I visited a forestry start-up that measures standing timber. Their crews still tape trunks by hand. They want a survey drone that flies itself between the trees, below the crowns, and maps the trunks with a lidar and cameras. They plan on 50 a year. The first ones go to foresters this season, and they expect to change details after that.

**What it carries**
- Their chosen lidar: 87 mm across, 74 mm high, 0.45 kg, 16 W, 9 to 34 V, 360 by 90 degree view. It mounts by four M3 threads and two 2 mm pin holes, all on a 56 mm circle.
- Their computer: 86 mm square, M3 holes on a 76 mm square, 12 V, 25 W, with its own fan cooler.
- Cameras that see ahead, with depth, and to both rear quarters.
- All this with its housings comes to 1.1 kg.

**Flying**
- Trunks can stand 1.2 m apart. Flying straight ahead, it may sweep no more than 0.9 m in width. Height is at most 0.55 m.
- Ready to fly, at most 5 kg.
- 18 minutes in the air on a charge.
- Field charging is planned around 21.6 V packs and an average draw of 650 W.
- Where the sky is open, it must take a satellite fix to tie the scans together.

**Handling**
- One person carries it in on foot, so the rotors must tuck in without tools.
- It lands on firm, level ground at up to 1.2 m/s, and the lidar must not touch.
- Wet branches drip on it. They won't fly in heavy rain.
- The pilot must be able to stop the rotors by radio at any moment, and one pull by hand must make the aircraft dead.

---

## What the forest asks

I budget 4.4 kg, so each rotor carries 4.4 × 9.81 / 4 = 10.8 N in hover. I want twice that at full throttle, to stop short of a trunk.

The hard landing sizes the frame. I estimate 10.4 N/mm of spring at each corner, still to be tested. With the rotors carrying the weight, 1.2 m/s then sinks the frame 1.2 × √(4.4 / 41,600) = 12 mm. That is about 128 N a leg and 12 g.

## Four rotors inside 0.9 m

| Layout | Size | Result |
|---|---|---|
| Six rotors filling 0.9 m | 314 mm discs, 25 mm apart | 3% less disc area than the chosen four, and two more motors |
| Four rotors filling 0.9 m | 437 mm discs | About 10% less hover power, but 150 mm to a trunk on each side, where the chosen four leave 196 mm |
| Four 13 inch rotors | 330 mm discs | 18% more ideal hover power |
| **Four 15.4 inch rotors** | 391 mm discs on a 416 mm square | 0.81 m wide, 25 mm between discs |

The induced speed is √(10.8 / (2 × 1.2 × 0.12)) = 6.1 m/s, so each rotor needs 66 W ideally and about 102 W at a figure of merit of 0.65. At an estimated 4,700 rpm that is 0.21 N m. The bought 4006 motor gives 0.3 N m continuously. At 6,600 rpm thrust doubles and torque reaches 0.41 N m, against a 0.44 N m peak. The motor drives the propeller directly, on two 4 × 9 × 4 mm bearings. The blades fold on pivots, and rotation pulls them straight.

## Where the lidar can see

On top, the lidar would look down through the rotors and the airframe. I hang it upside down under the nose, 118 mm ahead of centre, with its cap 20 mm above the floor. A front leg is 12 mm wide at 227 mm, so it hides 3 degrees. The camera heads hide part of the view more than about 20 degrees above the horizon, the battery, 81 mm wide, hides part of it from about 9 degrees up, over as much as 46 degrees of the circle, and the data radio behind the battery hides some 7 degrees of the circle.

A rigid mount would pass on the rotors' 78 Hz shake. A gimbal adds motors and mass, while the lidar already sees all round and an inertial unit in the pod records its tilt. So the pod floats on eight silicone ball dampers, in four pairs leaning out 35 degrees. Headed catch pins limit it to 3.5 mm up or down, and hold it if a damper tears.

Two cameras look ahead, 208 mm apart for depth. Two more look 120 degrees to either side. All tilt down 20 degrees.

## Arms, legs and the landing

Arms printed in one with the hull would scrap the hull when one breaks. Mine are separate. Each has a tang between hull and deck, held by two M4 screws at radii 64 and 90 mm. A landing levers the tang about its inner end, at 56 mm: 128 × (294 − 56) / (90 − 56) = 896 N on the outer screw. The nut's 12 mm flange brings that to 11 MPa on the nylon. The tang's bending at that screw's hole is still to be worked out. Disc springs keep the clamp as the nylon creeps.

A 14 mm carbon tube ties the front and rear arms on each side. The 12 mm carbon legs are bonded 25 mm deep under the motors.

## Battery and heat

Twenty-four 3 Ah cells, six in series and four in parallel, give 21.6 V and 259 Wh. Three in parallel would hold 194 Wh, only 14 minutes at 650 W with a fifth kept for landing. At 650 W each cell carries 7.5 A of its 30 A and makes 0.6 W. The cells stand 1.2 mm apart in a vented case.

The pack sits 37.5 mm behind centre. It balances only part of the pod: (0.8 × 118 − 1.3 × 37.5) / 4.4 leaves about 10 mm of nose-heaviness. The computer and mast take only some 3 mm off that, so the front rotors work about 4% harder than the average.

The speed controllers are limited to 18 A each. They lie in pairs on two heat sinks whose fins stand outside the hull's end walls.

## Making fifty a year, with changes coming

Powder printing needs no tools for the large shells, so a change costs a new file. Delivery times for this season's first ones are still to be asked. Printing does need openings for the powder to leave.

| Pieces | Material | Process |
|---|---|---|
| Hull, deck, arms, canopy, nose, computer box and lid, antenna bracket | PA12 | Powder printed |
| Battery tray, case, lid, cell holder; pod shell, carrier, camera holders | PA12 | Powder printed |
| Legs, braces, mast | Carbon fibre tube | Bought |
| Motor plates | Aluminium 6061-T6 | Laser-cut, anodised |
| Heat sinks, lidar plate | Aluminium 6061-T6 | Milled, anodised |
| Spacers, catch pins | Aluminium 6061-T6 | Turned |
| Motor sleeves | Stainless steel 303 | Turned |
| Feet; dampers | EPDM; silicone | Moulded in small tools |
| Cell links and terminals | Steel DC01 strip | Laser-cut |
| Cooler seal, cell pad | Foam | Laser-cut |
| Four kinds of circuit board | FR4 | Etched, assembled, varnished |

The steel sleeves carry the motor screws' force past the nylon. Brass inserts take most screws in the prints. Motors, propellers, lidar, computer, cameras, radios and cells are bought.

## Wires, drip and stopping

Motor leads run inside the arms to a plug in each arm's tip. Pod cables drop through the sloping nose into a slit grommet. Floor slots have 2.5 mm rims against water, and the box has a lip behind its seam. An 8 mm mast lifts the satellite antenna 90 mm above the propeller hubs. The battery tray is wider than the hull, so the control antenna hangs through a hole in the tray's roof, 8 mm ahead of the pack, which screens it to the rear.

The throttle lines pass a gate that only the pilot's switch opens. The battery plug is the main switch, with a 60 A fuse behind it.

## Putting it together

1. Join each side's arms with its brace and drop their tangs into the hull.
2. Fit the power board, speed controllers and heat sinks, then screw down the deck. The brace glue sets with the motor seats on a flat jig.
3. Add legs, motors, flight controller and battery tray.
4. Build the pod on the bench and screw its carrier to the deck.
5. Fit canopy, computer box, mast, computer, nose and lid.
6. Fit the propellers last, then strap in the pack.

The pack comes off by its plug and strap. An arm can't be changed alone, because its brace is bonded.

## Check against the brief

| Target | Verdict |
|---|---|
| Payload 1.1 kg | Met by calculation: it is part of the 4.4 kg that the rotors lift at half their thrust; doubled thrust is to be tested |
| Width 0.9 m | Met: 0.81 m straight ahead; 0.98 m when yawed 45 degrees |
| Height 0.55 m | Met: 0.485 m |
| Mass 5 kg | Met on the 4.4 kg estimate; to be weighed |
| 18 minutes | Not shown yet: 0.8 × 259 / 650 gives 19 minutes with a fifth kept for landing; to be tested in flight, and above 690 W it needs more cells |
| 21.6 V | Met: six cells of 3.6 V in series |
| 650 W average | To be tested: 4 × 102 W at 70% efficiency, plus 45 W of payload, is 628 W |
| Lidar and computer fit | Met: M3 screws and 2 mm pins on 56 mm, M3 on a 76 mm square; a full pack's 25.2 V is within 9 to 34 V |
| Lidar's 360 by 90 degree view | Missed in the parts named above; whether scans in passing fill them is to be tested, else the parts that hide them must move |
| Flies itself | Not shown: navigation software isn't in the model yet, and must be proven among trunks |
| Camera views | Directions met, ahead and 120 degrees to either side; depth to be tested |
| Satellite fix | To be tested |
| Rotors tuck in | Met: each blade swings about 100 degrees either way |
| Landing at 1.2 m/s | To be tested: 12 mm of sink and 3.5 mm of pod travel, out of 20 mm |
| Drip | To be tested; the cooler and side ports are open, and the tray's edge shelters the pack's vents by only 4 mm, so the cooler needs a raised hood, the unused ports caps and the vents a deeper eave |
| Radio stop, one-pull isolation | Isolation met, by the battery plug; the radio stop's reach among trees is to be tested; if it falls short, the antenna must move clear of the pack |

Two landing risks remain. A landing on one leg first tips the aircraft onto the others, which may then see more than 128 N. In soft moss, feet that sink 20 mm put the lidar on the ground. Before release I must work out the tilted landing's load, and ask the foresters whether moss calls for wider feet.

design.py (build123d, millimetres) builds the pieces and their assembly, and ends with product, the parts list, where each made piece names the folder of its shop programs. Its other words: bodies: what moves as one, the first standing still; joins: how the copies of a body hold; joints: a tree, each at 0 in the pose drawn; holds_by: the pair that keeps a setting, or hand, or load; stops: copies that meet at the end of a range; springs: their two ends; cables: drawn only; order: each copy with the way it comes from, and how far; show: about six seconds of the product at work; yearly: how many are made in a year; spec: the ratings, loads, sizes and flows of such a product; drives: what moves each axis; tools: tool points with their payload; balances: it walks, flies, swims or balances. Part 1 of 3:

FILE: design.py
"""Under-canopy survey quadcopter with a lidar and camera pod. X forward, Y left, Z up."""

import functools
import math

from build123d import *


def polar(radius, angle):
    return radius * math.cos(math.radians(angle)), radius * math.sin(math.radians(angle))


def grid(length, width, x=0):
    return [(x + i * length / 2, j * width / 2) for i in (1, -1) for j in (1, -1)]


# Fasteners
M3, M3_CLEAR, M3_LOOSE, M3_HEAD_ROOM, M3_SINK = 3, 3.4, 3.6, 6.4, 6.8
M4, M4_LOOSE, M4_WASHER, DISC_SPRING = 4, 4.6, (12, 4.3, 1), (12, 4.2, 0.6)  # ISO 7093 washer; the spring is drawn pressed flat
ARM_SCREW_L, ARM_NUT_D, ARM_NUT_L, ARM_NUT_FLANGE = 35, 6, 3.5, (12, 1)
INSERT_D, INSERT_L, LONG_INSERT_L, BOSS_D = 4, 4, 6, 8
PRINT_PLAY, LEAD_IN = 0.25, 0.4  # a side
LIP_T, COAMING_H, DRAIN_D = 1.2, 2.5, 3  # against drip
TAPPING_PILOT, TAPPING_CLEAR = 1.8, 2.5
PCB_T = 1.6

# Airframe
HALF_SPAN = 208
REACH = HALF_SPAN * math.sqrt(2)
CORNERS = (45, 135, 225, 315)  # front left, rear left, rear right, front right
HULL_Z, MOTOR_Z = 190, 240
HULL_L, HULL_W, HULL_H, HULL_R, HULL_WALL = 134, 84, 38, 10, 2.2
SPLIT = 33  # the deck lies on the hull here
ROOT_R = 100  # the arms part from the hull here to suit the printer's room
STUB_ROWS = ((40, 38, 0, 3), (54, 33, 0, 4), (76, 28.6, 5, 7), (ROOT_R, 27.5, 7.5, 7))  # radius, width, underside, corner
ARM_ROOT = (ROOT_R - REACH + 0.1, 27.5, -42.5, -12, 7)  # x, width, bottom, top, corner
ARM_TIP = (-30, 19, -22.5, -1.5, 6)
ARM_FLARE = (ARM_TIP, (-24, 19.5, -22.8, -1.1, 6), (-19, 22, -25, -0.5, 7), (-13, 25, -31, -0.3, 9), (-6, 22, -35, -0.3, 9))
ARM_ROOM = ((ROOT_R - REACH + 6, 23.6, -36.5, -17, 3), (-62, 17, -23, -6.8, 3))  # thin sides, thick top and bottom
TANG_R, TANG_W, TANG_Z, TANG_TOP, TANG_CORNER, TANG_FLARE = 56, 22, 12, 35.5, 4.25, (3, 1.2)
TANG_SCREWS, TANG_SCREW_Y, TANG_SEAT, TANG_BOSS = (64, 90), 1.5, 8, (14, 2)  # radii, offset, the nuts' seat in the hull, the bosses on the deck
MOTOR_PLUG, MOTOR_PLUG_PITCH, MOTOR_PLUG_X = (5.4, 13.4, 24), 3.5, -35  # MR30, in the arm's tip
PLUG_WAY, PLUG_WAY_Y, PLUG_WAY_Z = (6.4, 14.4), 5.6, -19.5  # its channel: section, place in the tang, floor in the tip
SOCKET_D, SOCKET_H, SOCKET_NECK = 39, 46, 15.4
SOCKET_FLANK = ((19.1, -21), (17.2, -28), (12, -35), (8.6, -41), (SOCKET_NECK / 2, -SOCKET_H))
LEG_D, LEG_BORE, LEG_GRIP, GLUE_GAP = 12, 10, 25, 0.4
FOOT_D, FOOT_H, FOOT_STEM, FOOT_SQUEEZE = 14, 6, 12, 0.6
LEG_L = MOTOR_Z - SOCKET_H + LEG_GRIP - FOOT_H
BRACE_D, BRACE_BORE, BRACE_DROP, BRACE_START, BRACE_STUB, BRACE_STUB_D = 14, 12, 11.5, 20, 38, 17
BRACE_L = 2 * (HALF_SPAN - BRACE_START)

# Motor: 4006 outrunner, four M3 on a 25 circle below, two M3 on a 12 circle above
MOTOR_PCD, PROP_PCD, SHAFT_D = 25, 12, 4
MOTOR_PLATE_D, MOTOR_PLATE_T, MOTOR_PLATE_HOLE = 35, 2, 9
NEST_X, NEST, LEAD_X = 12, (5, 9, 2), -13.4  # lugs that the motor's cross lies between, and the phase leads' way down
SLEEVE_D, SLEEVE_L, SLEEVE_HEAD = 4.6, 3.5, (6, 1)  # takes the screw's force past the nylon
MOTOR_SCREW_SEAT = -MOTOR_PLATE_T - SLEEVE_L - SLEEVE_HEAD[1]
BASE_H, TUBE_D, TUBE_H = 4, 12, 15
BEARING_D, BEARING_W, BEARING_Z = 9, 4, (2, 11)
STATOR_D, STATOR_Z, STATOR_H, SLOTS, POLES = 40, 6, 6, 18, 24
BELL_D, BELL_Z, BELL_SHOULDER, BELL_TOP, BELL_TOP_D, BELL_SPOKES = 44.4, 4.5, 13.5, 20, 20, 6

# Folding propeller, 15.4 x 5 inch
HUB_L, HUB_W, HUB_D, HUB_T, HUB_BOSS_L, HUB_GAP, HUB_PLATE_T = 42, 13, 22, 3.5, 12, 5.5, 3
HUB_FILLET = 4
PIVOT_X, BUSH_D, BUSH_BORE, EYE_D, EYE_T, EYE_BORE, THRUST_T = 14.5, 4.95, 3.1, 13, 4, 5.1, 1
BLADE_Z = BELL_TOP + HUB_T + THRUST_T + EYE_T / 2
BLADE_ROWS = (  # from the pivot, chord, pitch angle, leading edge's y and z, thickness
    (0, 11.6, 0, 5.8, 0, 3.7), (5, 11.6, 0, 5.8, 0, 3.7), (10, 12, 2, 6, 0.1, 3.7), (18, 15.5, 10, 7.2, 0.6, 3.5), (28, 25, 18, 10, 1, 3.2), (38, 35, 20.5, 12, 1.2, 3),
    (48, 35.5, 18, 12.6, 1.2, 3), (66, 34, 14.5, 13, 1.1, 2.8), (92, 31, 11.5, 12, 0.6, 2.5), (120, 27, 9, 10, -0.2, 2.1),
    (148, 22, 7.5, 7.5, -1.2, 1.7), (170, 16, 6.5, 3.5, -2.2, 1.3), (181, 9, 6, -0.5, -3, 0.9))
BLADE_EDGE, BLADE_CAMBER = 0.25, 0.035  # trailing edge; the nose is round
AEROFOIL = ((0, 0, 0), (0, 0, 0.85), (0.3, 1.6, 1.6), (0.7, 1.2, 0.75), (1, 0, 0))  # share of the chord, of the camber and of the thickness
ROTOR_HEADING = (19, 135, 111, 84)
BLADE_FOLD = (0, 0, 0, 0, -7, 6.5, 0, 0)
FOLD_LEAD, FOLD_LAG = 102, 99  # the blade's neck meets the hub's boss

# Boards in the hull and under the canopy
POWER_SIDE, POWER_HOLES, POWER_Z = 62, 53, 7
ESC_L, ESC_W, ESC_HOLES, ESC_X, ESC_Z = 56, 30, 48, 48.5, 11
SPACER_D, SPACER_BORE, SPACER_H = 6, 3.2, 9
SINK_Z, TONGUE_W, TONGUE_T, TONGUE_X = ESC_Z + PCB_T + SPACER_H / 2, 57, 5, (-9, 15.5)  # a heat sink's tongue lies between two speed controllers
SINK_BASE_T, SINK_SPAN, SINK_FINS, SINK_FIN_T, SINK_GAP, SINK_FIN_L = 3, (-6, 15.5), 9, 1.5, 3, 11  # its fins stand out of the hull's end wall
SINK_W, SINK_HOLE = SINK_FINS * (SINK_FIN_T + SINK_GAP) - SINK_GAP, 6.2
HEAT_PAD = (36, 7, 1.5)
FLIGHT_L, FLIGHT_W, FLIGHT_HOLES, BOBBIN_D, BOBBIN_H = 46, 46, 30.5, 6, 7
POD_BOARD_SIDE, POD_BOARD_HOLES, BOARD_R = 46, 38, 2
POWER_INLET = ((-25.5, -5.5), (-25.5, 5.5))  # plus, minus
POWER_OUTLETS = [[(end * 26, end * side * y) for y in (14.5, 19.5)] for side in (1, -1) for end in (1, -1)]  # XT30 sockets: plus and minus for each speed controller
POWER_PLUGS = {"computer": (22, 6), "pod": (22, -6), "flight": (-15.5, 9.5)}
BRIDGE_X, BRIDGE_Y, BRIDGE_PITCH, ESC_PADS_Y, ESC_PLUG = -2, 4, 12, 12.2, (-23.5, 11.7)
ESC_SUPPLY, ESC_PHASES = [(x, ESC_PADS_Y) for x in (18, 24)], [(BRIDGE_X + k * BRIDGE_PITCH, ESC_PADS_Y) for k in (-1, 0, 1)]
FLIGHT_PLUGS = {"power": (-19.7, -4.6), "rear": (-19.7, 5.4), "links": (19.7, 4.3), "front": (19.7, -6.6), "compass": (-5, 19.7), "button": (5, 19.7)}
POD_PLUGS = {"supply": (-9, -18), "lidar": (-9, 18), "computer": (7, -18), "cameras": (7, 18)}
DECK_T, DECK_RIB, DECK_SILL, DECK_SLOT_X, DECK_SLOT = 2.2, 3, 40, 29, (11, 32)
VENT_PITCH, VENT = 6, (2.5, 16)
BUTTON_Z = 20  # in the hull's left wall, reached from below the rotors

# Canopy, nose, computer box and mast
DECK_Z = HULL_Z + HULL_H
CANOPY_L, CANOPY_W, CANOPY_H, WALL = 76, 62, 20, 1.8
CANOPY_POSTS, LUG_X, LUG_Z, LUG = grid(64, 50), 28, 5.5, (8, 6, 10)  # posts for the box, lugs on the deck
NOSE_ROWS = ((-70.4, 30, 153, 166.5, 4), (-39, 28, 141.5, 158.5, 4), (-19, 28, 133, 147, 4), (-11, 24, 129, 138.5, 4))  # about the pod
APRON_X, APRON, APRON_Z = -23, (24, 28, 7), (115, 137)  # the nose's front runs down between the carrier's webs
BOX_X, BOX_Z = -10, DECK_Z + CANOPY_H
BOX_L, BOX_W, BOX_R, BOX_H, BOX_SEAM, LID_TOP, LID_RIM = 115, 109, 3, 24.5, 1, 48.5, (103, 97, 2)
BOX_SCREWS, BOX_FLOOR, LID_BAR = grid(104, 98), 2.6, 8
NOSE_PORT, LIP_H = (24, 11, 9.5), 4  # the port's width, height and depth in the floor pass an RJ45 plug; the lip stands behind the seam
COOLER_X, COOLER_SIDE, COOLER_TOP, FIN_H, FINS, FIN_T, FAN_D = -6, 86, 61, 12, 23, 1.2, 50
COOLER_GROOVES, COOLER_GROOVE_PITCH, COOLER_POST = 4, 16.5, (21, 32)
COOLER_BASE, SEAL_Z, SEAL_T, SEAL_W, SEAL_SQUEEZE = 6, 43.5, 3, 3, 0.9
SEAL_SIDE = COOLER_SIDE + 2 * (SEAL_W - SEAL_SQUEEZE)
COMPUTER_Z, COMPUTER_SCREWS, SOCKET_ROW = 28, grid(76, 76, COOLER_X), (10, 62, 7)
PORTS = ((-42, 9, 9), (-21, 14, 7), (-4, 14, 7), (16, 22, 7))  # along the right side: x, width, height
PORT_Z = 19.5
MODULE_Z, MODULE_HOLES, MODULES = 6, 26, ((-36, 8), (6, 30), (14, -4))  # receiver, radio and drive
COAX_Y, COAX_Z = 14, 21  # notches in the box's rear wall
COMPASS_NOTCH_Y, COMPASS_NOTCH = 21, 2.4  # beside them, so that the compass lead is too short to reach a rotor
MAST_X, MAST_D, MAST_BORE, MAST_FOOT, MAST_L, MAST_SOCKET_D, SLIT = -75.5, 8, 6, 6, 196, 14, 1.6
TIP_Z, TIP_H = 438, 47
CAN_X, CAN_Z, CAN_D, CAN_H, CAN_SCREWS, BRACKET_H, BRACKET_T = -101, 362.5, 35.5, 53, 18, 9.5, 2.5
COMPASS_AT, COMPASS = (-26, 23), (14, 8, 4)  # under the bracket, clear of the motor currents

# Battery: 6 x 4 upright 18650 cells
PACK_X, PACK_Z, PACK_L, PACK_W, PACK_H, PACK_LID, PACK_WALL = -37.5, 94, 120, 81.1, 91, 2.5, 1.6
CELL_D, CELL_H, CELL_PITCH, SERIES, PARALLEL = 18.4, 65, 19.6, 6, 4
CELL_SEAT, COMB_Z, COMB_H, COMB_FOOT, AIR_D = CELL_D + GLUE_GAP, 6, 48, 3.6, 7  # the holder, and the air ways between the cells
STRIP_T, STRIP_W, STRIP_L, PAD, PAD_Y, PAD_SQUEEZE = 0.3, 10, 67.6, (110, 10, 5), -CELL_PITCH / 2, 1.5
GUARD, GUARD_Y, CHARGE_X, CHARGE_SOCKET = (60, 21, 6), -25.8, 21, (7, 12)
PACK_CHAMFER, RAMP = 1.5, (1.3, 5)  # they lead the pack into the tray
CELL_TOP = PACK_WALL + STRIP_T + CELL_H
GUARD_Z = PACK_H - PACK_LID - GUARD[2]
LEAD_D, LEAD_Y, LEAD_Z = 4.3, -16, 74.5  # 6 mm2
GROMMET_D, GROMMET_HOLE, GROMMET_LIP, GROMMET_Y = 8.5, 6.4, 1.3, (13.5, 22.5)
TRAY_Z, TRAY_H, TRAY_W, TRAY_REAR, TRAY_FRONT, TRAY_T, TRAY_ROOF_END = 173, 15, 88.6, -100, 67, 3, 56
STRAP_X, STRAP_W, STRAP_T, STRAP_LAP = -28, 20, 1.5, 63
STRAP_WAY, STRAP_BED = 2.7, TRAY_H - 0.7
STALK_X, STALK_L, STALK_W, STALK_Z = -105, 12, 17, 80
USB_SOCKET, USB_PLUG, USB_GRIP, DONGLE = (5.8, 13.2, 14), (4.5, 12), 0.04, (15, 25, 40)  # USB-A
FUSE_PLACE, FUSE, RETURN_Y = Pos(-105, LEAD_Y - 3.5, 220.5) * Rot(0, 19, 0), (10.5, 15, 43), 12  # the minus lead runs beside the fuse
PLUG_PLACE, PLUG, PLUG_PITCH = Pos(-127.5, -20.5, 168) * Rot(0, 0, 45) * Rot(0, 20, 0), (10.3, 21, 30), 11  # XT90, one with its terminals' sleeves
SMALL_PLUG = (5.2, 10.2, 19)  # XT30
FUSE_BARB, SEALED_PLUG = 0.5, (6, 8, 24)
WHIP_AT, WHIP_D, WHIP_L = (34, -37.5), 7, 48

# Sensor pod, about the lidar's seat
POD_X, POD_Z, POD_D, POD_H, POD_WALL, POD_SEAM = 118, 94, 87, 68, 1.6, 7
POD_SHOULDER, POD_TOP_D = 44, 73
POD_PORT_D, POD_COLLAR, PORT_WAYS, WELL_D, PLUG_SQUEEZE = 20, 4, [polar(5.5, 60 * k) for k in range(6)], 6.2, 0.8
POD_CABLE_D, ETHERNET_D = 2.4, 3
PLATE_FLOOR, PLATE_RING, PLATE_RIM, PLATE_SPIGOT, PLATE_SPIGOT_H = 2.5, (44, 66), 80, 83.4, 2
PLATE_SCREWS, PLATE_NOTCH, PLATE_DRAIN = [polar(29, a) for a in CORNERS], 4, 1
LIDAR_HEADING, LIDAR_PCD, LIDAR_PIN_D, LIDAR_PIN_L, LIDAR_PIN_BORE, LIDAR_PIN_PILOT, LIDAR_PIN_SEAT = -22.5, 56, 2, 6, 2.02, 1.8, 3.5
LIDAR_SCREWS = [polar(LIDAR_PCD / 2, a + LIDAR_HEADING) for a in CORNERS]
LIDAR_PINS = [polar(LIDAR_PCD / 2, a + LIDAR_HEADING) for a in (90, 270)]
POD_BOARD_SCREWS = [polar(POD_BOARD_HOLES / math.sqrt(2), a + 45) for a in CORNERS]
LIDAR_BASE_H, LIDAR_WINDOW_D, LIDAR_WINDOW_H, LIDAR_CAP_D, LIDAR_CAP_H, LIDAR_FINS = 21, 75, 29, 82, 24, 28
CAMERA_Z, CAMERA_TILT = 46, 20
HEADS = ((44, 104, 0), (44, -104, 0), (-52, 67, 120), (-52, -67, -120))  # camera seat and heading
HEAD_ROWS = (  # z, back, front, width, corner
    (11, -23.5, -2.5, 24, 7), (14.5, -25.5, -1, 28, 7.5), (26, -28, 1.5, 34.5, 9), (38, -29.5, 3.5, 39.5, 10), (50, -30, 4.5, 40, 10),
    (59.5, -29.5, 4.3, 39, 10), (64.5, -28, 1.5, 36.5, 9.5), (67.6, -25, -3.5, 31, 8), (68.8, -22, -8, 24, 6))
HEAD_LIFT = (1, 0.4, 0.3, 0.1, 0, -0.1, -0.5, -0.85, -1)  # how far each row's wall faces downward
HORN_START, HORN_END, HORN_ROOT, HORN_TIP, HORN_Z, HORN_R = 12, -14, 42, 26, (25, 65.5), 11
HEAD_BLEND, DRUM_BLEND = 8, 6
HOOD_D, HOOD_MOUTH, HOOD_L, HOOD_BORE = 35, 31, 13, 28
HOLDER_D, HOLDER_L, HOLDER_SCREW_Y, HOLDER_SCREW_Z, HOLDER_SEAT, CAMERA_HOLES = 27.5, 12, 9.5, -7.5, 14.5, 22

# Suspension: four pairs of ball dampers that lean outward, each pair with a catch pin
MOUNT_R, MOUNT_Z, MOUNT_TILT, DAMPER_PITCH = 35.5, 72.5, 35, 31
CUP_D, SADDLE_D, BALL_D, BALL_H, SEAT_T, RIM_H, RIM_T = 21, 19, 13, 12, 2, 3, 1.4
NECK_D, BUTTON_D, TAIL_D, TAIL_END, DAMPER_BORE = 6, 8, 4.5, 27, 2.2
CATCH_BOSS, CATCH_TOP, CATCH_MOUTH = 13, 24.5, 5
CATCH_D, CATCH_HEAD, CATCH_HOLE, CATCH_ROOM, CATCH_LIFT = 5, (13, 1.5), 9, 18, 3  # the pin hangs from the boss, with its head inside the pod
CATCH_L = BALL_H + SEAT_T + CATCH_LIFT
POD_TRAVEL = round((CATCH_HOLE - CATCH_D) / 2 / math.sin(math.radians(MOUNT_TILT)), 1)
POST_X, POST_Y, POST_D, POST_TOP, EAR_T = -14.5, 25, 9, 136, 3
RAIL_SCREWS, RAIL_W, RAIL_H = grid(10, 2 * POST_Y, 57), 16, 8  # on the deck
WEB_T, WEB_Z, WEB_TOP, WEB_END, WEB_ROOT = 2, 90, 128, 97, 140
BUTTRESS, BUTTRESS_T = ((-48, 142), (-31, 133), (-22, 118)), 5  # x and z along its curved back

CUT = Mode.SUBTRACT
LOW = (Align.CENTER, Align.CENTER, Align.MIN)


def rod(d, z0, z1, mode=Mode.ADD):
    """A cylinder along z at each current location."""
    with Locations((0, 0, z0)):
        Cylinder(d / 2, z1 - z0, align=LOW, mode=mode)


def bore(d, z0, z1):
    rod(d, z0, z1, CUT)


def block(x0, x1, y0, y1, z0, z1, mode=Mode.ADD):
    with Locations((x0, y0, z0)):
        Box(x1 - x0, y1 - y0, z1 - z0, align=Align.MIN, mode=mode)


def slab(length, width, radius, z0, z1, mode=Mode.ADD):
    """A block with round upright corners, or with round ends if the radius is half the width."""
    with BuildPart(mode=Mode.PRIVATE) as one:
        with BuildSketch(Plane.XY.offset(z0)):
            if 2 * radius == width:
                SlotOverall(length, width)
            else:
                RectangleRounded(length, width, radius)
        extrude(amount=z1 - z0)
    add(one.part, mode=mode)


def turned(profile, mode=Mode.ADD):
    """A body of revolution about z from (radius, z) corners."""
    with BuildPart(mode=Mode.PRIVATE) as one:
        with BuildSketch(Plane.XZ):
            Polygon(*profile, align=None)
        revolve(axis=Axis.Z)
    add(one.part, mode=mode)


def beam(rows, wall=0, ruled=True):
    """A loft along x through rounded rectangles (x, width, bottom, top, corner); with a wall, the room inside it."""
    with BuildPart(mode=Mode.PRIVATE) as one:
        for x, width, z0, z1, corner in rows:
            with BuildSketch(Plane.YZ.offset(x)):
                with Locations((0, (z0 + z1) / 2)):
                    RectangleRounded(width - 2 * wall, z1 - z0 - 2 * wall, corner - wall)
        loft(ruled=ruled)
    return one.part


def turn(angle):
    return Rot(0, 0, angle)


# ---------------------------------------------------------------- outer forms


@functools.cache
def hull_skin():
    with BuildPart() as skin:
        slab(HULL_L, HULL_W, HULL_R, 0, HULL_H)
        fillet(skin.edges().filter_by(Plane.XY), 2.5)
        stub = beam([(r, width, under, HULL_H, corner) for r, width, under, corner in STUB_ROWS])
        with Locations(*map(turn, CORNERS)):
            add(stub)
    return skin.part


def brace_place():
    """On an arm, z along the brace."""
    return Pos(0, 0, -BRACE_DROP) * turn(135) * Rot(0, 90, 0)


@functools.cache
def arm_skin():
    with BuildPart() as skin:
        with BuildSketch(Plane.XZ) as side:
            with BuildLine():
                Polyline(SOCKET_FLANK[-1], (0, -SOCKET_H), (0, 0), (SOCKET_D / 2, 0), SOCKET_FLANK[0])
                Spline(*SOCKET_FLANK, tangents=((-0.02, -1), (-0.08, -1)))
            make_face()
            fillet(side.vertices().group_by(Axis.Y)[-1].sort_by(Axis.X)[-1], 1.2)
        revolve(axis=Axis.Z)
        add(beam(ARM_FLARE, ruled=False))
        add(beam((ARM_ROOT, ARM_TIP)))
        with Locations(brace_place()):
            turned([(0, 5), (BRACE_STUB_D / 2 + 1.2, 5), (BRACE_STUB_D / 2 + 1.2, 18), (BRACE_STUB_D / 2, 25), (BRACE_STUB_D / 2, BRACE_STUB - 0.3), (BRACE_STUB_D / 2 - 0.3, BRACE_STUB), (0, BRACE_STUB)])
    return skin.part


@functools.cache
def head_form(wall=0):
    """A camera head, full at the brow and tapering to a flat chin; with a wall, the room inside."""
    with BuildPart() as head:
        for k, (z, back, front, width, corner) in enumerate(HEAD_ROWS):
            lift = wall * HEAD_LIFT[k]
            inset = wall * math.sqrt(1.2 - HEAD_LIFT[k] ** 2)
            with BuildSketch(Plane.XY.offset(z + lift)):
                with Locations(((back + front) / 2, 0)):
                    RectangleRounded(front - back - 2 * inset, width - 2 * inset, corner - inset)
        loft()
    return head.part


def head_place(x, y, heading):
    return Pos(x, y, 0) * turn(heading)


def camera_place(x, y, heading):
    """On the pod: z along the line of sight, x downward."""
    return head_place(x, y, heading) * Pos(0, 0, CAMERA_Z) * Rot(0, 90 + CAMERA_TILT, 0)


def mount_place(angle):
    """On the pod: z along a damper pair's axis, x from one damper to the other."""
    return turn(angle) * Pos(MOUNT_R, 0, MOUNT_Z) * Rot(0, MOUNT_TILT, 0) * turn(90)


MOUNTS = [mount_place(a) for a in (0, 90, 180, 270)]
CAMERAS = [camera_place(*h) for h in HEADS]


def horn_form(length, wall):
    """The arm from the drum to a camera head, along x."""
    with BuildPart() as horn:
        with BuildSketch(Plane.XY.offset(HORN_Z[0] + wall)):
            root, tip = HORN_ROOT / 2 - wall, HORN_TIP / 2 - wall
            Polygon((HORN_START, -root), (length, -tip), (length, tip), (HORN_START, root), align=None)
        extrude(amount=HORN_Z[1] - HORN_Z[0] - 2 * wall)
        fillet([e for e in horn.edges() if abs(e.tangent_at().X) > 0.5], HORN_R - wall)
    return horn.part


def blended(first, second, radius):
    """Two forms as one, with a fillet along the line where they meet."""
    with BuildPart(mode=Mode.PRIVATE) as pair:
        add([first, second])
        if radius:
            fillet(new_edges(first, second, combined=pair.part), radius)
    return pair.part


@functools.cache
def pod_form(wall=0):
    """The drum with its two left horns and their camera heads; with a wall, the room inside."""
    with BuildPart() as drum:
        r = POD_D / 2 - wall
        with BuildSketch(Plane.XZ) as side:
            Polygon((0, POD_SEAM - wall), (r, POD_SEAM - wall), (r, POD_SHOULDER - wall / 7), (POD_TOP_D / 2 - 0.75 * wall, POD_H - wall), (0, POD_H - wall), align=None)
            fillet(side.vertices().group_by(Axis.Y)[1], 40 - wall)
            fillet(side.vertices().group_by(Axis.Y)[-1].sort_by(Axis.X)[-1], 7 - wall)
        revolve(axis=Axis.Z)
    form = drum.part
    for x, y, heading in HEADS[::2]:
        middle = (head_place(x, y, heading) * Pos(HORN_END, 0, 0)).position
        horn = turn(math.degrees(math.atan2(middle.Y, middle.X))) * horn_form(middle.length, wall)
        limb = blended(horn, head_place(x, y, heading) * head_form(wall), 0 if wall else HEAD_BLEND)
        form = blended(form, limb, 0 if wall or x < 0 else DRUM_BLEND)
    return form


# ---------------------------------------------------------------- airframe


def insert_hole(z, length=INSERT_L):
    """Seat of a heat-set insert that goes down from z, with room for the screw's tip."""
    bore(INSERT_D, z - length, z)
    bore(M3_CLEAR, z - length - 1.5, z)


def sink(z):
    """Countersink for an M3 head that lies flush at z."""
    turned([(0, z + 0.5), (M3_SINK / 2, z + 0.5), (M3_SINK / 2, z), (0, z - M3_SINK / 2)], CUT)


def lead_in(d, z, way=1):
    """Chamfer at the mouth of a bore that opens at z, upward (1) or downward (-1)."""
    turned([(0, z), (d / 2 + LEAD_IN, z), (d / 2, z - way * LEAD_IN), (0, z - way * LEAD_IN)], CUT)


def cable_slot(z0, z1):
    """A way through a floor, with a rim that keeps water on the floor out of it."""
    slab(DECK_SLOT[0] + 2 * LIP_T, DECK_SLOT[1] + 2 * LIP_T, 3 + LIP_T, z1 - 1, z1 + COAMING_H)
    slab(*DECK_SLOT, 3, z0, z1 + COAMING_H, CUT)


def tang_form(play=0, top=TANG_TOP):
    """An arm's tang along x from the hull's centre, flared at the shoulder; with play, its pocket."""
    length, flare = TANG_FLARE
    rows = ((TANG_R - 2 * play, 0), (ROOT_R - length - 2 * play, 0), (ARM_ROOT[0] + REACH, flare))
    return beam([(r, TANG_W + 2 * (play + more), TANG_Z - more, top + more, TANG_CORNER + more) for r, more in rows])


DOWN = Rot(180, 0, 0)
TANG_HOLES = [tuple((turn(a) * Pos(r, TANG_SCREW_Y * (-1) ** k)).position)[:2] for k, a in enumerate(CORNERS) for r in TANG_SCREWS]
BUTTON_PLACE = Pos(0, HULL_W / 2, BUTTON_Z) * Rot(-90, 0, 0)
ESC_POSTS = grid(2 * ESC_X, ESC_HOLES)
POWER_POSTS = grid(POWER_HOLES, POWER_HOLES)
FLIGHT_POSTS = grid(FLIGHT_HOLES, FLIGHT_HOLES)
LUG_SCREWS = [Pos(x, side * CANOPY_W / 2, LUG_Z) * Rot(-side * 90, 0, 0) for side in (1, -1) for x in (LUG_X, -LUG_X)]
LUG_FACE = -WALL - PRINT_PLAY


def hull_room(z0, z1):
    with BuildPart(mode=Mode.PRIVATE) as room:
        slab(HULL_L - 2 * HULL_WALL, HULL_W - 2 * HULL_WALL, HULL_R - HULL_WALL, z0, z1)
        with Locations(*map(turn, CORNERS)):
            block(TANG_R - PRINT_PLAY, ROOT_R, -TANG_W / 2 - 3.5, TANG_W / 2 + 3.5, z0, z1, CUT)
    return room.part


def make_hull():
    with BuildPart() as hull:
        add(hull_skin())
        split(bisect_by=Plane.XY.offset(SPLIT), keep=Keep.BOTTOM)
        add(hull_room(HULL_WALL, SPLIT), mode=CUT)
        pocket = tang_form(PRINT_PLAY, HULL_H)
        with Locations(*map(turn, CORNERS)):  # the arms' tangs drop in here
            add(pocket, mode=CUT)
        with Locations(*TANG_HOLES):
            bore(ARM_NUT_D, 0, TANG_Z)
            bore(ARM_NUT_FLANGE[0] + 2 * PRINT_PLAY, 0, TANG_SEAT)
        for places, height in ((POWER_POSTS, POWER_Z), (ESC_POSTS, ESC_Z)):
            with Locations(*places):
                rod(BOSS_D, 1, height)
                insert_hole(height)
        with Locations(*[Pos(*p) * DOWN for p in ESC_POSTS]):  # for the battery tray
            insert_hole(0)
            bore(M3_CLEAR, -ESC_Z, 0)
        half = SINK_W / 2 + PRINT_PLAY
        block(-HULL_L, HULL_L, -half, half, SINK_Z + SINK_SPAN[0] - PRINT_PLAY, SPLIT, CUT)  # the heat sinks close these notches
        with GridLocations(2 * ESC_X, 0, 2, 1):  # vents and drains
            with GridLocations(0, VENT_PITCH, 1, 5):
                slab(VENT[1], VENT[0], VENT[0] / 2, 0, HULL_WALL, CUT)
        with Locations(WHIP_AT):  # seat of the control antenna
            rod(WHIP_D, 2, 4)
            bore(4 + GLUE_GAP, 0, 4)
        with Locations(BUTTON_PLACE):
            bore(7.4, -3, 1)
    return hull.part


def make_deck():
    with BuildPart() as deck:
        add(hull_skin())
        split(bisect_by=Plane.XY.offset(SPLIT))
        add(hull_room(SPLIT, HULL_H - DECK_T), mode=CUT)
        for side in (1, -1):  # lips that locate it in the hull
            y = side * (HULL_W / 2 - HULL_WALL - PRINT_PLAY)
            block(-16, 16, min(y, y - side * 1.5), max(y, y - side * 1.5), SPLIT - 2, HULL_H - 1)
        with GridLocations(0, 2 * POST_Y, 1, 2):  # ribs, and a solid sill over each heat sink
            block(1 - HULL_L / 2, HULL_L / 2 - 1, -DECK_RIB / 2, DECK_RIB / 2, SPLIT, HULL_H - 1)
        block(-DECK_RIB / 2, DECK_RIB / 2, -POST_Y, POST_Y, SPLIT, HULL_H - 1)
        with PolarLocations(0, 2):
            block(DECK_SILL, HULL_L / 2 - 1, -HULL_W / 2 + HULL_R, HULL_W / 2 - HULL_R, SPLIT, HULL_H - 1)
        pocket = tang_form(PRINT_PLAY)
        with Locations(*map(turn, CORNERS)):
            add(pocket, mode=CUT)
        with Locations((-80, LEAD_Y)):  # tail that holds the fuse and the minus lead
            slab(64, FUSE[1] + 12, 1.5, SPLIT, HULL_H - 0.5)
        with Locations(*FLIGHT_POSTS, *RAIL_SCREWS):
            rod(BOSS_D, SPLIT, HULL_H - 1)
            insert_hole(HULL_H)
        with Locations(*grid(2 * LUG_X, CANOPY_W + 2 * LUG_FACE - LUG[1])):  # the canopy is screwed to these from the sides
            slab(*LUG[:2], 1, HULL_H - 1, HULL_H + LUG[2])
        with Locations(*[Pos(0, 0, HULL_H) * s for s in LUG_SCREWS]):
            insert_hole(LUG_FACE)
            bore(M3_CLEAR, LUG_FACE - LUG[1], LUG_FACE)
        with Locations(*TANG_HOLES):
            rod(TANG_BOSS[0], HULL_H - 1, HULL_H + TANG_BOSS[1])
            bore(M4_LOOSE, SPLIT, HULL_H + TANG_BOSS[1])
        with GridLocations(2 * DECK_SLOT_X, 0, 2, 1):  # cable ways
            cable_slot(SPLIT, HULL_H)
        with Locations(Pos(0, 0, -HULL_Z) * FUSE_PLACE):  # clip and notch, both open to the rear
            slab(*FUSE[:2], 1.5, -10, 15, CUT)
            block(-FUSE[0] - 2, 0, FUSE_BARB - FUSE[1] / 2, FUSE[1] / 2 - FUSE_BARB, -10, 15, CUT)
            with Locations((-5, RETURN_Y)):
                slab(20, LEAD_D + 2 * PRINT_PLAY, 2, -10, 15, CUT)
    return deck.part


MOTOR_SCREWS = [polar(MOTOR_PCD / 2, a) for a in CORNERS]


def make_arm_a():
    """Front left and rear right; the origin is the motor's seat."""
    (wide, high), middle = PLUG_WAY, (TANG_Z + TANG_TOP) / 2
    tang = tang_form()
    room = beam((*ARM_ROOM, *[(x, wide, PLUG_WAY_Z, PLUG_WAY_Z + high, 1) for x in (MOTOR_PLUG_X - MOTOR_PLUG[2] / 2, 0)]))
    with BuildPart() as arm:
        add(arm_skin())
        with Locations((-REACH, 0, HULL_Z - MOTOR_Z)):
            add(tang)
            with Locations((0, -PLUG_WAY_Y, middle)):
                block(TANG_R, ROOT_R + 8, -wide / 2, wide / 2, -high / 2, high / 2, CUT)
            with Locations(*[(r, TANG_SCREW_Y) for r in TANG_SCREWS]):
                bore(M4_LOOSE, TANG_Z, TANG_TOP)
                lead_in(M4_LOOSE, TANG_TOP)
            with Locations((ROOT_R + 8, 0)):  # rain from the motor leaves before the hull
                bore(DRAIN_D, 0, middle)
        add(room, mode=CUT)
        bore(MOTOR_PLATE_D + 2 * PRINT_PLAY, -MOTOR_PLATE_T, 0)
        lead_in(MOTOR_PLATE_D + 2 * PRINT_PLAY, 0)
        with PolarLocations(NEST_X, 2):
            slab(*NEST[:2], 0.5, -MOTOR_PLATE_T, NEST[2])
        bore(14, PLUG_WAY_Z + 2, 0)
        block(-MOTOR_PLATE_D / 2, 7.5, -wide / 2, wide / 2, PLUG_WAY_Z, NEST[2], CUT)  # the mated plug goes in here
        with Locations(*MOTOR_SCREWS):  # a driver reaches the motor's screws from below
            bore(SLEEVE_D + GLUE_GAP / 2, MOTOR_SCREW_SEAT, 0)
            bore(M3_HEAD_ROOM, -SOCKET_H, -MOTOR_PLATE_T - SLEEVE_L)
        bore(LEG_D + GLUE_GAP, -SOCKET_H, LEG_GRIP - SOCKET_H)
        lead_in(LEG_D + GLUE_GAP, -SOCKET_H, -1)
        with Locations(brace_place()):
            bore(BRACE_D + GLUE_GAP, BRACE_START, BRACE_STUB)
            lead_in(BRACE_D + GLUE_GAP, BRACE_STUB)
    return arm.part


def make_arm_b():
    """Front right and rear left."""
    with BuildPart() as arm:
        add(mirror(make_arm_a(), Plane.XZ, mode=Mode.PRIVATE))
    return arm.part


def make_tube(d, inside, length):
    with BuildPart() as tube:
        rod(d, 0, length)
        bore(inside, 0, length)
    return tube.part


def make_headed_sleeve(d, length, head):
    """It stands on its head, which an M3 screw bears on."""
    with BuildPart() as sleeve:
        rod(head[0], 0, head[1])
        rod(d, 0, head[1] + length)
        bore(SPACER_BORE, 0, head[1] + length)
    return sleeve.part


def make_motor_sleeve():
    return make_headed_sleeve(SLEEVE_D, SLEEVE_L, SLEEVE_HEAD)


def make_foot():
    """Rubber plug in the leg's end."""
    with BuildPart() as foot:
        stem = (LEG_BORE + FOOT_SQUEEZE) / 2
        turned([(0, 0), (FOOT_D / 2 - 1, 0), (FOOT_D / 2, FOOT_H), (stem, FOOT_H), (stem, FOOT_H + FOOT_STEM - 2), (stem - 1, FOOT_H + FOOT_STEM), (2.6, FOOT_H + FOOT_STEM), (2.3, 4), (0, 4)])
        fillet(foot.edges().filter_by(GeomType.CIRCLE).sort_by(Axis.Z)[0], 2.5)
    return foot.part


def make_motor_plate():
    with BuildPart() as plate:
        with BuildSketch():
            Circle(MOTOR_PLATE_D / 2)
            Circle(MOTOR_PLATE_HOLE / 2, mode=CUT)
            with Locations(*MOTOR_SCREWS):
                Circle(M3_CLEAR / 2, mode=CUT)
            with PolarLocations(NEST_X + NEST[0], 2):  # notches for the lugs and the leads
                RectangleRounded(3 * NEST[0] + 2 * PRINT_PLAY, NEST[1] + 2 * PRINT_PLAY, 0.75, mode=CUT)
        extrude(amount=MOTOR_PLATE_T)
    return plate.part


# ---------------------------------------------------------------- motor, bought as a unit

PROP_SCREWS = [(0, PROP_PCD / 2), (0, -PROP_PCD / 2)]
PIVOTS = [(PIVOT_X, 0), (-PIVOT_X, 0)]


def make_motor_base():
    with BuildPart() as base:
        rod(17, 0, BASE_H)
        with Locations(turn(45), turn(135)):
            slab(MOTOR_PCD + 6.5, 6.5, 3.25, 0, BASE_H)
        rod(TUBE_D + 2, 0, STATOR_Z)
        rod(TUBE_D, 0, TUBE_H)
        bore(7.6, 0, TUBE_H)
        bore(BEARING_D, 0, BEARING_Z[0] + BEARING_W)
        bore(BEARING_D, BEARING_Z[1], TUBE_H)
        with Locations(*MOTOR_SCREWS):
            bore(M3, 0, BASE_H)
    return base.part


def make_motor_stator():
    with BuildPart() as stator:
        with BuildSketch(Plane.XY.offset(STATOR_Z)):
            Circle(STATOR_D / 2)
            Circle(STATOR_D / 2 - 1.2, mode=CUT)
            with PolarLocations(STATOR_D / 2, SLOTS, start_angle=180 / SLOTS):
                Rectangle(4, 1.4, mode=CUT)
            with PolarLocations(15, SLOTS):
                Rectangle(9, 1.8)
            Circle(11.5)
            Circle(TUBE_D / 2, mode=CUT)
        extrude(amount=STATOR_H)
    return stator.part


def make_motor_winding():
    with BuildPart() as coil:
        with BuildSketch(Plane.YZ.offset(12.2)):
            with Locations((0, STATOR_Z + STATOR_H / 2)):
                RectangleRounded(4, STATOR_H + 2.8, 1.6)
                Rectangle(1.8, STATOR_H, mode=CUT)
        extrude(amount=5.8)
    with BuildPart() as winding:
        turned([(11.6, 12.2), (12.7, 12.2), (12.7, 13), (11.6, 13)])
        with PolarLocations(0, SLOTS):
            add(coil.part)
    return winding.part


def make_motor_magnets():
    with BuildPart() as ring:
        with BuildSketch(Plane.XY.offset(BELL_Z + 1)):
            Circle(BELL_D / 2 - 0.6)
            Circle(STATOR_D / 2 + 0.25, mode=CUT)
            with PolarLocations(STATOR_D / 2 + 0.4, POLES):
                Rectangle(1.4, 0.9, mode=CUT)
        extrude(amount=STATOR_H + 1)
    return ring.part


def make_motor_bell():
    r = BELL_D / 2
    with BuildPart() as bell:
        turned([(r - 0.6, BELL_Z), (r, BELL_Z), (r, BELL_SHOULDER), (r - 1.5, BELL_SHOULDER + 0.9), (BELL_TOP_D / 2, BELL_TOP), (SHAFT_D / 2, BELL_TOP), (SHAFT_D / 2, TUBE_H),
                (2.7, TUBE_H), (2.7, TUBE_H + 0.4), (8.5, TUBE_H + 0.4), (9.5, BELL_TOP - 1.7), (r - 2.5, BELL_SHOULDER - 0.1), (r - 0.6, BELL_SHOULDER - 1)])
        with BuildSketch(Plane.XY.offset(BELL_SHOULDER - 0.4)) as vents:
            Circle(r - 2.2)
            Circle(BELL_TOP_D / 2 + 0.8, mode=CUT)
            with PolarLocations(15, BELL_SPOKES):
                Rectangle(14, 2.6, mode=CUT)
            fillet(vents.vertices(), 2)
        extrude(amount=8, mode=CUT)
        with Locations(*PROP_SCREWS):
            bore(M3, TUBE_H, BELL_TOP)
    return bell.part


def make_motor_shaft():
    with BuildPart() as shaft:
        r, clip = SHAFT_D / 2, BEARING_Z[0]
        turned([(0, 0.4), (r, 0.4), (r, clip - 0.65), (1.6, clip - 0.65), (1.6, clip), (r, clip), (r, BELL_TOP + 3.2), (r - 0.4, BELL_TOP + 3.6), (0, BELL_TOP + 3.6)])
    return shaft.part


def make_clip():
    with BuildPart() as clip:
        rod(7, 0, 0.6)
        bore(3.2, 0, 0.6)
        block(0, 4, -1.35, 1.35, 0, 0.6, CUT)
    return clip.part


# ---------------------------------------------------------------- propeller, bought as a balanced unit


def hub_outline():
    with BuildSketch(mode=Mode.PRIVATE) as outline:
        SlotOverall(HUB_L, HUB_W)
        Circle(HUB_D / 2)
        fillet([v for v in outline.vertices() if abs(abs(v.Y) - HUB_W / 2) < 0.01 and abs(v.X) < HUB_D / 2], HUB_FILLET)
    return outline.sketch


def hub_boss():
    with BuildSketch(mode=Mode.PRIVATE) as outline:
        Circle(HUB_D / 2)
        Rectangle(HUB_BOSS_L, HUB_L, mode=Mode.INTERSECT)
    return outline.sketch


def make_hub():
    with BuildPart() as hub:
        extrude(hub_outline(), amount=HUB_T)
        extrude(hub_boss(), amount=HUB_T + HUB_GAP)
        bore(SHAFT_D + 0.02, 0, HUB_T + HUB_GAP)
        with Locations(*PROP_SCREWS):
            bore(M3_CLEAR, 0, HUB_T + HUB_GAP)
        with Locations(*PIVOTS):
            bore(M3, 0, HUB_T)
    return hub.part


def make_hub_plate():
    with BuildPart() as plate:
        extrude(hub_outline(), amount=HUB_PLATE_T)
        with Locations(*PROP_SCREWS, *PIVOTS):
            bore(M3_CLEAR, 0, HUB_PLATE_T)
            sink(HUB_PLATE_T)
    return plate.part


def make_pivot_bush():
    return make_tube(BUSH_D, BUSH_BORE, HUB_GAP)


def blade_curve(row, side):
    """Control points of a section's upper (1) or lower (-1) face, from the leading edge back."""
    x, chord, pitch, y, z, thick = row
    wide, drop = polar(chord, pitch)
    arch = BLADE_CAMBER * chord * min(pitch / 9, 1)
    return [Vector(x, y - wide * share, z - drop * share + arch * bow + side * (full * thick + share * BLADE_EDGE) / 2) for share, bow, full in AEROFOIL]


def blade_section(row):
    upper, lower = blade_curve(row, 1), blade_curve(row, -1)
    return Face(Wire([Edge.make_bezier(*upper), Edge.make_line(upper[-1], lower[-1]), Edge.make_bezier(*lower[::-1])]))


def make_blade_ccw():
    """Turns anticlockwise seen from above; the origin is the pivot."""
    with BuildPart() as blade:
        loft([blade_section(row) for row in BLADE_ROWS])
        rod(EYE_D, -EYE_T / 2, EYE_T / 2)
        bore(EYE_BORE, -EYE_T, EYE_T)
    return blade.part


def make_blade_cw():
    with BuildPart() as blade:
        add(mirror(make_blade_ccw(), Plane.XZ, mode=Mode.PRIVATE))
    return blade.part


# ---------------------------------------------------------------- boards


def board(length, width, screws, *holes):
    with BuildPart() as pcb:
        slab(length, width, BOARD_R, 0, PCB_T)
        for places, d in ((screws, 3.2), *holes):
            with Locations(*places):
                bore(d, 0, PCB_T)
    return pcb.part


ESC_SCREWS = [(ESC_HOLES / 2, 0), (-ESC_HOLES / 2, 0)]


def make_power_board():
    return board(POWER_SIDE, POWER_SIDE, POWER_POSTS, ([p for pair in POWER_OUTLETS for p in pair], 1.8), (POWER_INLET, 4.4))


def make_speed_controller():
    return board(ESC_L, ESC_W, ESC_SCREWS, ([*ESC_SUPPLY, *ESC_PHASES], 2.15))


def make_heat_sink():
    """The origin is the middle between the two spacers that locate it."""
    root = TONGUE_X[1] + SINK_BASE_T
    with BuildPart() as heat_sink:
        block(*TONGUE_X, -TONGUE_W / 2, TONGUE_W / 2, -TONGUE_T / 2, TONGUE_T / 2)
        block(TONGUE_X[1], root + SINK_FIN_L, -SINK_W / 2, SINK_W / 2, *SINK_SPAN)
        with GridLocations(0, SINK_FIN_T + SINK_GAP, 1, SINK_FINS - 1):
            block(root, root + SINK_FIN_L, -SINK_GAP / 2, SINK_GAP / 2, *SINK_SPAN, CUT)
        with GridLocations(0, ESC_HOLES, 1, 2):
            bore(SINK_HOLE, -TONGUE_T / 2, TONGUE_T / 2)
    return heat_sink.part


def make_heat_pad():
    """Soft gap filler, which the six transistors press in by a third."""
    with BuildPart() as pad:
        Box(*HEAT_PAD, align=LOW)
    return pad.part


def make_flight_controller():
    return board(FLIGHT_L, FLIGHT_W, FLIGHT_POSTS)


def make_pod_board():
    return board(POD_BOARD_SIDE, POD_BOARD_SIDE, grid(POD_BOARD_HOLES, POD_BOARD_HOLES))


def make_spacer():
    return make_tube(SPACER_D, SPACER_BORE, SPACER_H)


def make_bobbin():
    with BuildPart() as bobbin:
        rod(BOBBIN_D, 0, BOBBIN_H)
        rod(M3, -INSERT_L, 0)
        bore(M3, BOBBIN_H - 5, BOBBIN_H)
    return bobbin.part


# ---------------------------------------------------------------- canopy, computer box and mast


def make_canopy():
    with BuildPart() as canopy:
        slab(CANOPY_L, CANOPY_W, 6, 0, CANOPY_H)
        slab(CANOPY_L - 2 * WALL, CANOPY_W - 2 * WALL, 6 - WALL, 0, CANOPY_H - WALL, CUT)
        with Locations(*CANOPY_POSTS):
            rod(BOSS_D + 1, LUG[2] + 2, CANOPY_H)
            insert_hole(CANOPY_H)
        with Locations(*LUG_SCREWS):
            bore(M3_LOOSE, -WALL - 0.1, 0)
        with Locations((DECK_SLOT_X, 0)):  # cable ways
            slab(*DECK_SLOT, 3, 1, CANOPY_H, CUT)
        block(-CANOPY_L, -CANOPY_L / 2 + 3, -18, 2, 0, 15, CUT)
        block(CANOPY_L / 2 - 3, CANOPY_L, -5, 5, 0, 10, CUT)
        block(17, 23, -CANOPY_W, -CANOPY_W / 2 + 3, 0, 8, CUT)
    return canopy.part


MAST_CLAMP = Pos(MAST_X - BOX_X - 8, 0, 17) * Rot(90, 0, 0)
CAN_CLAMP = Pos(-8, 0, -BRACKET_H / 2 - 1) * Rot(90, 0, 0)
CLAMP_HALF = 6
MODULE_SCREWS = [(x + i * MODULE_HOLES / 2, y + i * 9) for x, y in MODULES for i in (1, -1)]


def clamp_holes():
    """Across a slit: the screw's way from one side, its insert from the other."""
    bore(M3_CLEAR, -CLAMP_HALF, CLAMP_HALF)
    bore(M3_HEAD_ROOM, CLAMP_HALF, 20)
    bore(INSERT_D, -20, INSERT_L - CLAMP_HALF)

def make_computer_box():
    mast_x, top = MAST_X - BOX_X, BOX_H + LIP_H
    inset = lambda by: (BOX_L - 2 * by, BOX_W - 2 * by, BOX_R - WALL)
    with BuildPart() as box:
        slab(BOX_L, BOX_W, BOX_R, 0, BOX_H)
        slab(*inset(WALL + PRINT_PLAY), 0, top)  # lip inside the lid
        with Locations((mast_x, 0)):  # slit socket for the mast
            rod(MAST_SOCKET_D, 0, BOX_H)
            block(0, 9, -CLAMP_HALF, CLAMP_HALF, 0, BOX_H)
            block(-12.5, 0, -CLAMP_HALF, CLAMP_HALF, 11, BOX_H)
        slab(*inset(WALL), BOX_FLOOR, BOX_H - 2, CUT)
        slab(*inset(WALL + PRINT_PLAY + LIP_T), BOX_FLOOR, top, CUT)
        with Locations(*BOX_SCREWS):
            slab(BOSS_D + 2, BOSS_D + 2, 0.5, BOX_H, top, CUT)
        for places, height, d in ((BOX_SCREWS, BOX_H + BOX_SEAM, BOSS_D + 1), (COMPUTER_SCREWS, COMPUTER_Z, BOSS_D - 0.5)):
            with Locations(*places):
                rod(d, 1, height)
                insert_hole(height)
                bore(M3_CLEAR, height - 8, height)
        with Locations(*MODULE_SCREWS):
            rod(5.5, 1, MODULE_Z)
            bore(TAPPING_PILOT, 0, MODULE_Z)
        with Locations(*[(x - BOX_X, y) for x, y in CANOPY_POSTS]):
            bore(M3_LOOSE, 0, BOX_FLOOR)
        with Locations((DECK_SLOT_X - BOX_X, 0)):
            cable_slot(0, BOX_FLOOR)
        with Locations(*grid(BOX_L - 30, BOX_W - 8)):  # drains outboard of the hull
            bore(DRAIN_D, 0, BOX_FLOOR)
        for x, width, height in PORTS:
            block(x - width / 2 - 0.5, x + width / 2 + 0.5, -BOX_W, 4 - BOX_W / 2, PORT_Z - height / 2 - 0.5, top, CUT)
        block(BOX_L / 2 - NOSE_PORT[2], BOX_L, -NOSE_PORT[0] / 2, NOSE_PORT[0] / 2, 0, NOSE_PORT[1], CUT)
        with Locations((mast_x, 0)):
            bore(MAST_D + 0.2, MAST_FOOT, BOX_H)
            lead_in(MAST_D + 0.2, BOX_H)
            bore(MAST_BORE, 0, BOX_H)
            block(0, 11, -2.8, 2.8, BOX_FLOOR, 12, CUT)  # window for the mast's coax
            block(-14, 0, -SLIT / 2, SLIT / 2, MAST_FOOT + 1, BOX_H, CUT)
        with Locations(MAST_CLAMP):
            clamp_holes()
        with GridLocations(0, 2 * COAX_Y, 1, 2):  # antenna coax and radio lead
            block(-BOX_L, 4 - BOX_L / 2, -2, 2, COAX_Z - 2, top, CUT)
        with Locations((0, COMPASS_NOTCH_Y)):  # compass lead
            block(-BOX_L, 4 - BOX_L / 2, -COMPASS_NOTCH / 2, COMPASS_NOTCH / 2, COAX_Z - COMPASS_NOTCH / 2, top, CUT)
    return box.part


def make_computer_lid():
    low, top = BOX_H + BOX_SEAM, LID_TOP + LID_RIM[2]
    with BuildPart() as lid:
        slab(BOX_L, BOX_W, BOX_R, low, LID_TOP)
        slab(*LID_RIM[:2], BOX_R, LID_TOP, top)
        slab(BOX_L - 2 * WALL, BOX_W - 2 * WALL, BOX_R - WALL, low, LID_TOP - WALL, CUT)
        for x, width, height in PORTS:  # tongues close the box's notches
            block(x - width / 2, x + width / 2, -BOX_W / 2, WALL - BOX_W / 2, PORT_Z + height / 2 + 0.5, low)
        with GridLocations(0, 2 * COAX_Y, 1, 2):
            block(-BOX_L / 2, WALL - BOX_L / 2, -1.6, 1.6, COAX_Z + 2, low)
        with Locations((0, COMPASS_NOTCH_Y)):
            block(-BOX_L / 2, WALL - BOX_L / 2, 0.4 - COMPASS_NOTCH / 2, COMPASS_NOTCH / 2 - 0.4, COAX_Z + COMPASS_NOTCH / 2, low)
        block(1 - BOX_L / 2, COOLER_X - COOLER_SIDE / 2, 1 - BOX_W / 2 + BOX_R, BOX_W / 2 - BOX_R - 1, LID_TOP - LID_BAR, LID_TOP)  # bar and hook that stay the mast
        with Locations((MAST_X - BOX_X, 0)):
            rod(MAST_SOCKET_D, LID_TOP - LID_BAR, LID_TOP)
            block(0, 9, -CLAMP_HALF, CLAMP_HALF, LID_TOP - LID_BAR, LID_TOP)
            bore(MAST_D + 2 * PRINT_PLAY, low, LID_TOP)
            block(-MAST_D / 2 - PRINT_PLAY, MAST_D / 2 + PRINT_PLAY, 0, MAST_SOCKET_D, low, LID_TOP, CUT)
        with Locations((COOLER_X, 0)):  # frame round the seal, and a scupper on the left
            slab(SEAL_SIDE + 2 * WALL, SEAL_SIDE + 2 * WALL, 2 + WALL, SEAL_Z, LID_TOP)
            block(-15, 15, 0, BOX_W, LID_TOP, top, CUT)
        with Locations(*BOX_SCREWS):
            rod(BOSS_D + 1, low, LID_TOP)
            bore(M3_CLEAR, low, LID_TOP)
            bore(M3_HEAD_ROOM, LID_TOP - 2, top)
        with Locations((COOLER_X, 0)):
            slab(SEAL_SIDE, SEAL_SIDE, 2, low, SEAL_Z + SEAL_T, CUT)
            slab(COOLER_SIDE + 0.8, COOLER_SIDE + 0.8, 1, low, top, CUT)
    return lid.part


def make_cooler_seal():
    """Closed-cell foam between the lid and the cooler's base."""
    with BuildPart() as seal:
        slab(SEAL_SIDE, SEAL_SIDE, 2, 0, SEAL_T)
        slab(SEAL_SIDE - 2 * SEAL_W, SEAL_SIDE - 2 * SEAL_W, 0.5, 0, SEAL_T, CUT)
    return seal.part


def make_computer():
    """Single-board computer with its ports on the right side."""
    grip = (USB_PLUG[0] - USB_GRIP) / 2
    with BuildPart() as computer:
        with Locations((COOLER_X, 0)):
            slab(COOLER_SIDE, COOLER_SIDE, 2, COMPUTER_Z, COMPUTER_Z + PCB_T)
            slab(31, 24, 1, COMPUTER_Z, COMPUTER_Z + 4)  # processor
            with Locations(((COOLER_SIDE - SOCKET_ROW[0]) / 2, 0, COMPUTER_Z + PCB_T)):  # the inner leads' sockets face forward, above the box's wall
                Box(*SOCKET_ROW, align=LOW)
        for x, width, height in PORTS:
            block(x - width / 2, x + width / 2, -BOX_W / 2, -44, PORT_Z - height / 2, PORT_Z + height / 2)
            block(x - 3, x + 3, -50, -42.2, PORT_Z, COMPUTER_Z + 1)
        with Locations(Pos(PORTS[0][0], -BOX_W / 2, PORT_Z) * Rot(-90, 0, 0)):
            bore(5.5, 0, 9)
        for x, width, _ in PORTS[1:]:
            block(x - width / 2 + 1, x + width / 2 - 1, -BOX_W / 2, -BOX_W / 2 + 9, PORT_Z - grip, PORT_Z + grip, CUT)
        with Locations(*COMPUTER_SCREWS):
            bore(3.2, COMPUTER_Z, COMPUTER_Z + PCB_T)
    return computer.part


def make_cooler():
    root, half = COOLER_TOP - FIN_H, COOLER_SIDE / 2
    with BuildPart() as cooler:
        with Locations((COOLER_X, 0)):
            slab(COOLER_SIDE, COOLER_SIDE, 0.6, root - COOLER_BASE, root)
            slab(31, 24, 1, COMPUTER_Z + 4, root)
            with GridLocations((COOLER_SIDE - 2.4) / (FINS - 1), 0, FINS, 1):
                block(-FIN_T / 2, FIN_T / 2, -half, half, root, COOLER_TOP)
            slab(COOLER_SIDE, COOLER_SIDE, 0.6, COOLER_TOP - 0.8, COOLER_TOP)
            with GridLocations(0, COOLER_SIDE - 4, 1, 2):  # plain lands among the fins
                block(*COOLER_POST, -2, 2, root, COOLER_TOP)
            block(half - 1, half, 0.6 - half, half - 0.6, root, COOLER_TOP)  # grooved front
            with GridLocations(0, COOLER_GROOVE_PITCH, 1, COOLER_GROOVES):
                block(half - 0.8, half, -0.75, 0.75, root, COOLER_TOP, CUT)
            bore(FAN_D + 1, root, COOLER_TOP)
            bore(3, root - 3, root)
        with Locations(*COMPUTER_SCREWS):
            rod(6, COMPUTER_Z + PCB_T, root)
            bore(3.2, COMPUTER_Z, root)
            bore(M3_HEAD_ROOM, root - 1, COOLER_TOP)
    return cooler.part


def make_fan():
    with BuildPart() as fan:
        rod(20, 0, FIN_H - 1)
        rod(3, -3, 0)
        with PolarLocations(0, 11):
            with Locations(Pos(8, 0, 0) * turn(28)):
                block(0, 16.5, -0.4, 0.4, 1, FIN_H - 1.5)
    return fan.part


def make_module(height):
    """A bought board with a shield can and a plug."""
    with BuildPart() as module:
        slab(MODULE_HOLES + 6, 26, 1.5, 0, PCB_T)
        slab(17, 20, 0.5, PCB_T, PCB_T + height)
        block(11, 15.5, -11, -1, PCB_T, PCB_T + 3.5)
        with Locations((MODULE_HOLES / 2, 9), (-MODULE_HOLES / 2, -9)):
            bore(TAPPING_CLEAR, 0, PCB_T)
    return module.part


def make_button():
    with BuildPart() as button:
        block(-3, 3, -0.3, 0.3, -19.1, -14)
        rod(9.5, -14, -HULL_WALL)
        rod(7, -HULL_WALL, 3)
        rod(4, 3, 8)
    return button.part


def make_button_nut():
    with BuildPart() as nut:
        with BuildSketch():
            RegularPolygon(5, 6, major_radius=False)
            Circle(3.5, mode=CUT)
        extrude(amount=1.8)
    return nut.part


def make_supply_plug():
    """Angled 5.5 x 2.1 barrel plug with a ribbed boot; z points out of its socket."""
    with BuildPart() as plug:
        rod(5.5, -8.5, 0)
        rod(8, 0, 10)
        with Locations(Pos(0, 0, 5.5) * Rot(90, 0, 0)):
            rod(8, 0, 13)
            rod(5, 13, 25)
            for k in range(4):
                rod(8.4 - 0.4 * k, 14 + 2.8 * k, 15.6 + 2.8 * k)
    return plug.part


def make_data_stick():
    """USB-A plug, 12 x 4.5."""
    with BuildPart() as stick:
        Box(*USB_PLUG[::-1], 8.5, align=(Align.CENTER, Align.CENTER, Align.MAX))
        slab(14, 6, 1.5, 0, 4)
    return stick.part


def make_connector(thick, width, length, key=0):
    """A fuse in its sleeve, or a mated pair of keyed power plugs, along z, in one piece"""
    with BuildPart() as pair:
        slab(thick, width, 1.5, -length / 2, length / 2)
        with GridLocations(thick, 0, 2, 1):
            with Locations((0, 0, -length / 4), (0, 0, length / 4)):
                Box(0.8, width * 0.6, length / 4, mode=CUT)
        if key:  # two bevels mark the minus side
            with Locations((thick / 2, width / 2), (-thick / 2, width / 2)):
                Box(key, key, length, rotation=(0, 0, 45), mode=CUT)
    return pair.part


def make_antenna_bracket():
    """The origin lies on the mast's axis, at the can's seat."""
    can_x = CAN_X - MAST_X
    with BuildPart() as bracket:
        with Locations((can_x, 0)):
            turned([(0, 0), (CAN_D / 2, 0), (CAN_D / 2, -BRACKET_T), (CAN_D / 2 - 2.5, -BRACKET_T), (9, -BRACKET_H), (0, -BRACKET_H)])
        rod(MAST_D + 4, -BRACKET_H, 0)
        block(can_x, 0, -CLAMP_HALF, CLAMP_HALF, -BRACKET_H, 0)
        with Locations(COMPASS_AT):  # hood over the compass
            block(-3, 3, -14, 0, -BRACKET_H, -BRACKET_T)
            slab(COMPASS[0] + 3, COMPASS[1] + 3, 2, -BRACKET_H, -BRACKET_T)
            slab(COMPASS[0] + GLUE_GAP, COMPASS[1] + GLUE_GAP, 0.5, -BRACKET_H, COMPASS[2] - BRACKET_H, CUT)
        bore(MAST_D + 0.2, -BRACKET_H, 0)
        lead_in(MAST_D + 0.2, 0)
        block(can_x, 0, -SLIT / 2, SLIT / 2, -BRACKET_H, 0, CUT)
        with Locations((can_x, 0)):
            bore(9.5, -BRACKET_H, 0)
            with GridLocations(0, CAN_SCREWS, 1, 2):
                bore(M3_CLEAR, -BRACKET_H, 0)
                bore(M3_HEAD_ROOM, -BRACKET_H, -5)
        with Locations(CAN_CLAMP):
            clamp_holes()
    return bracket.part
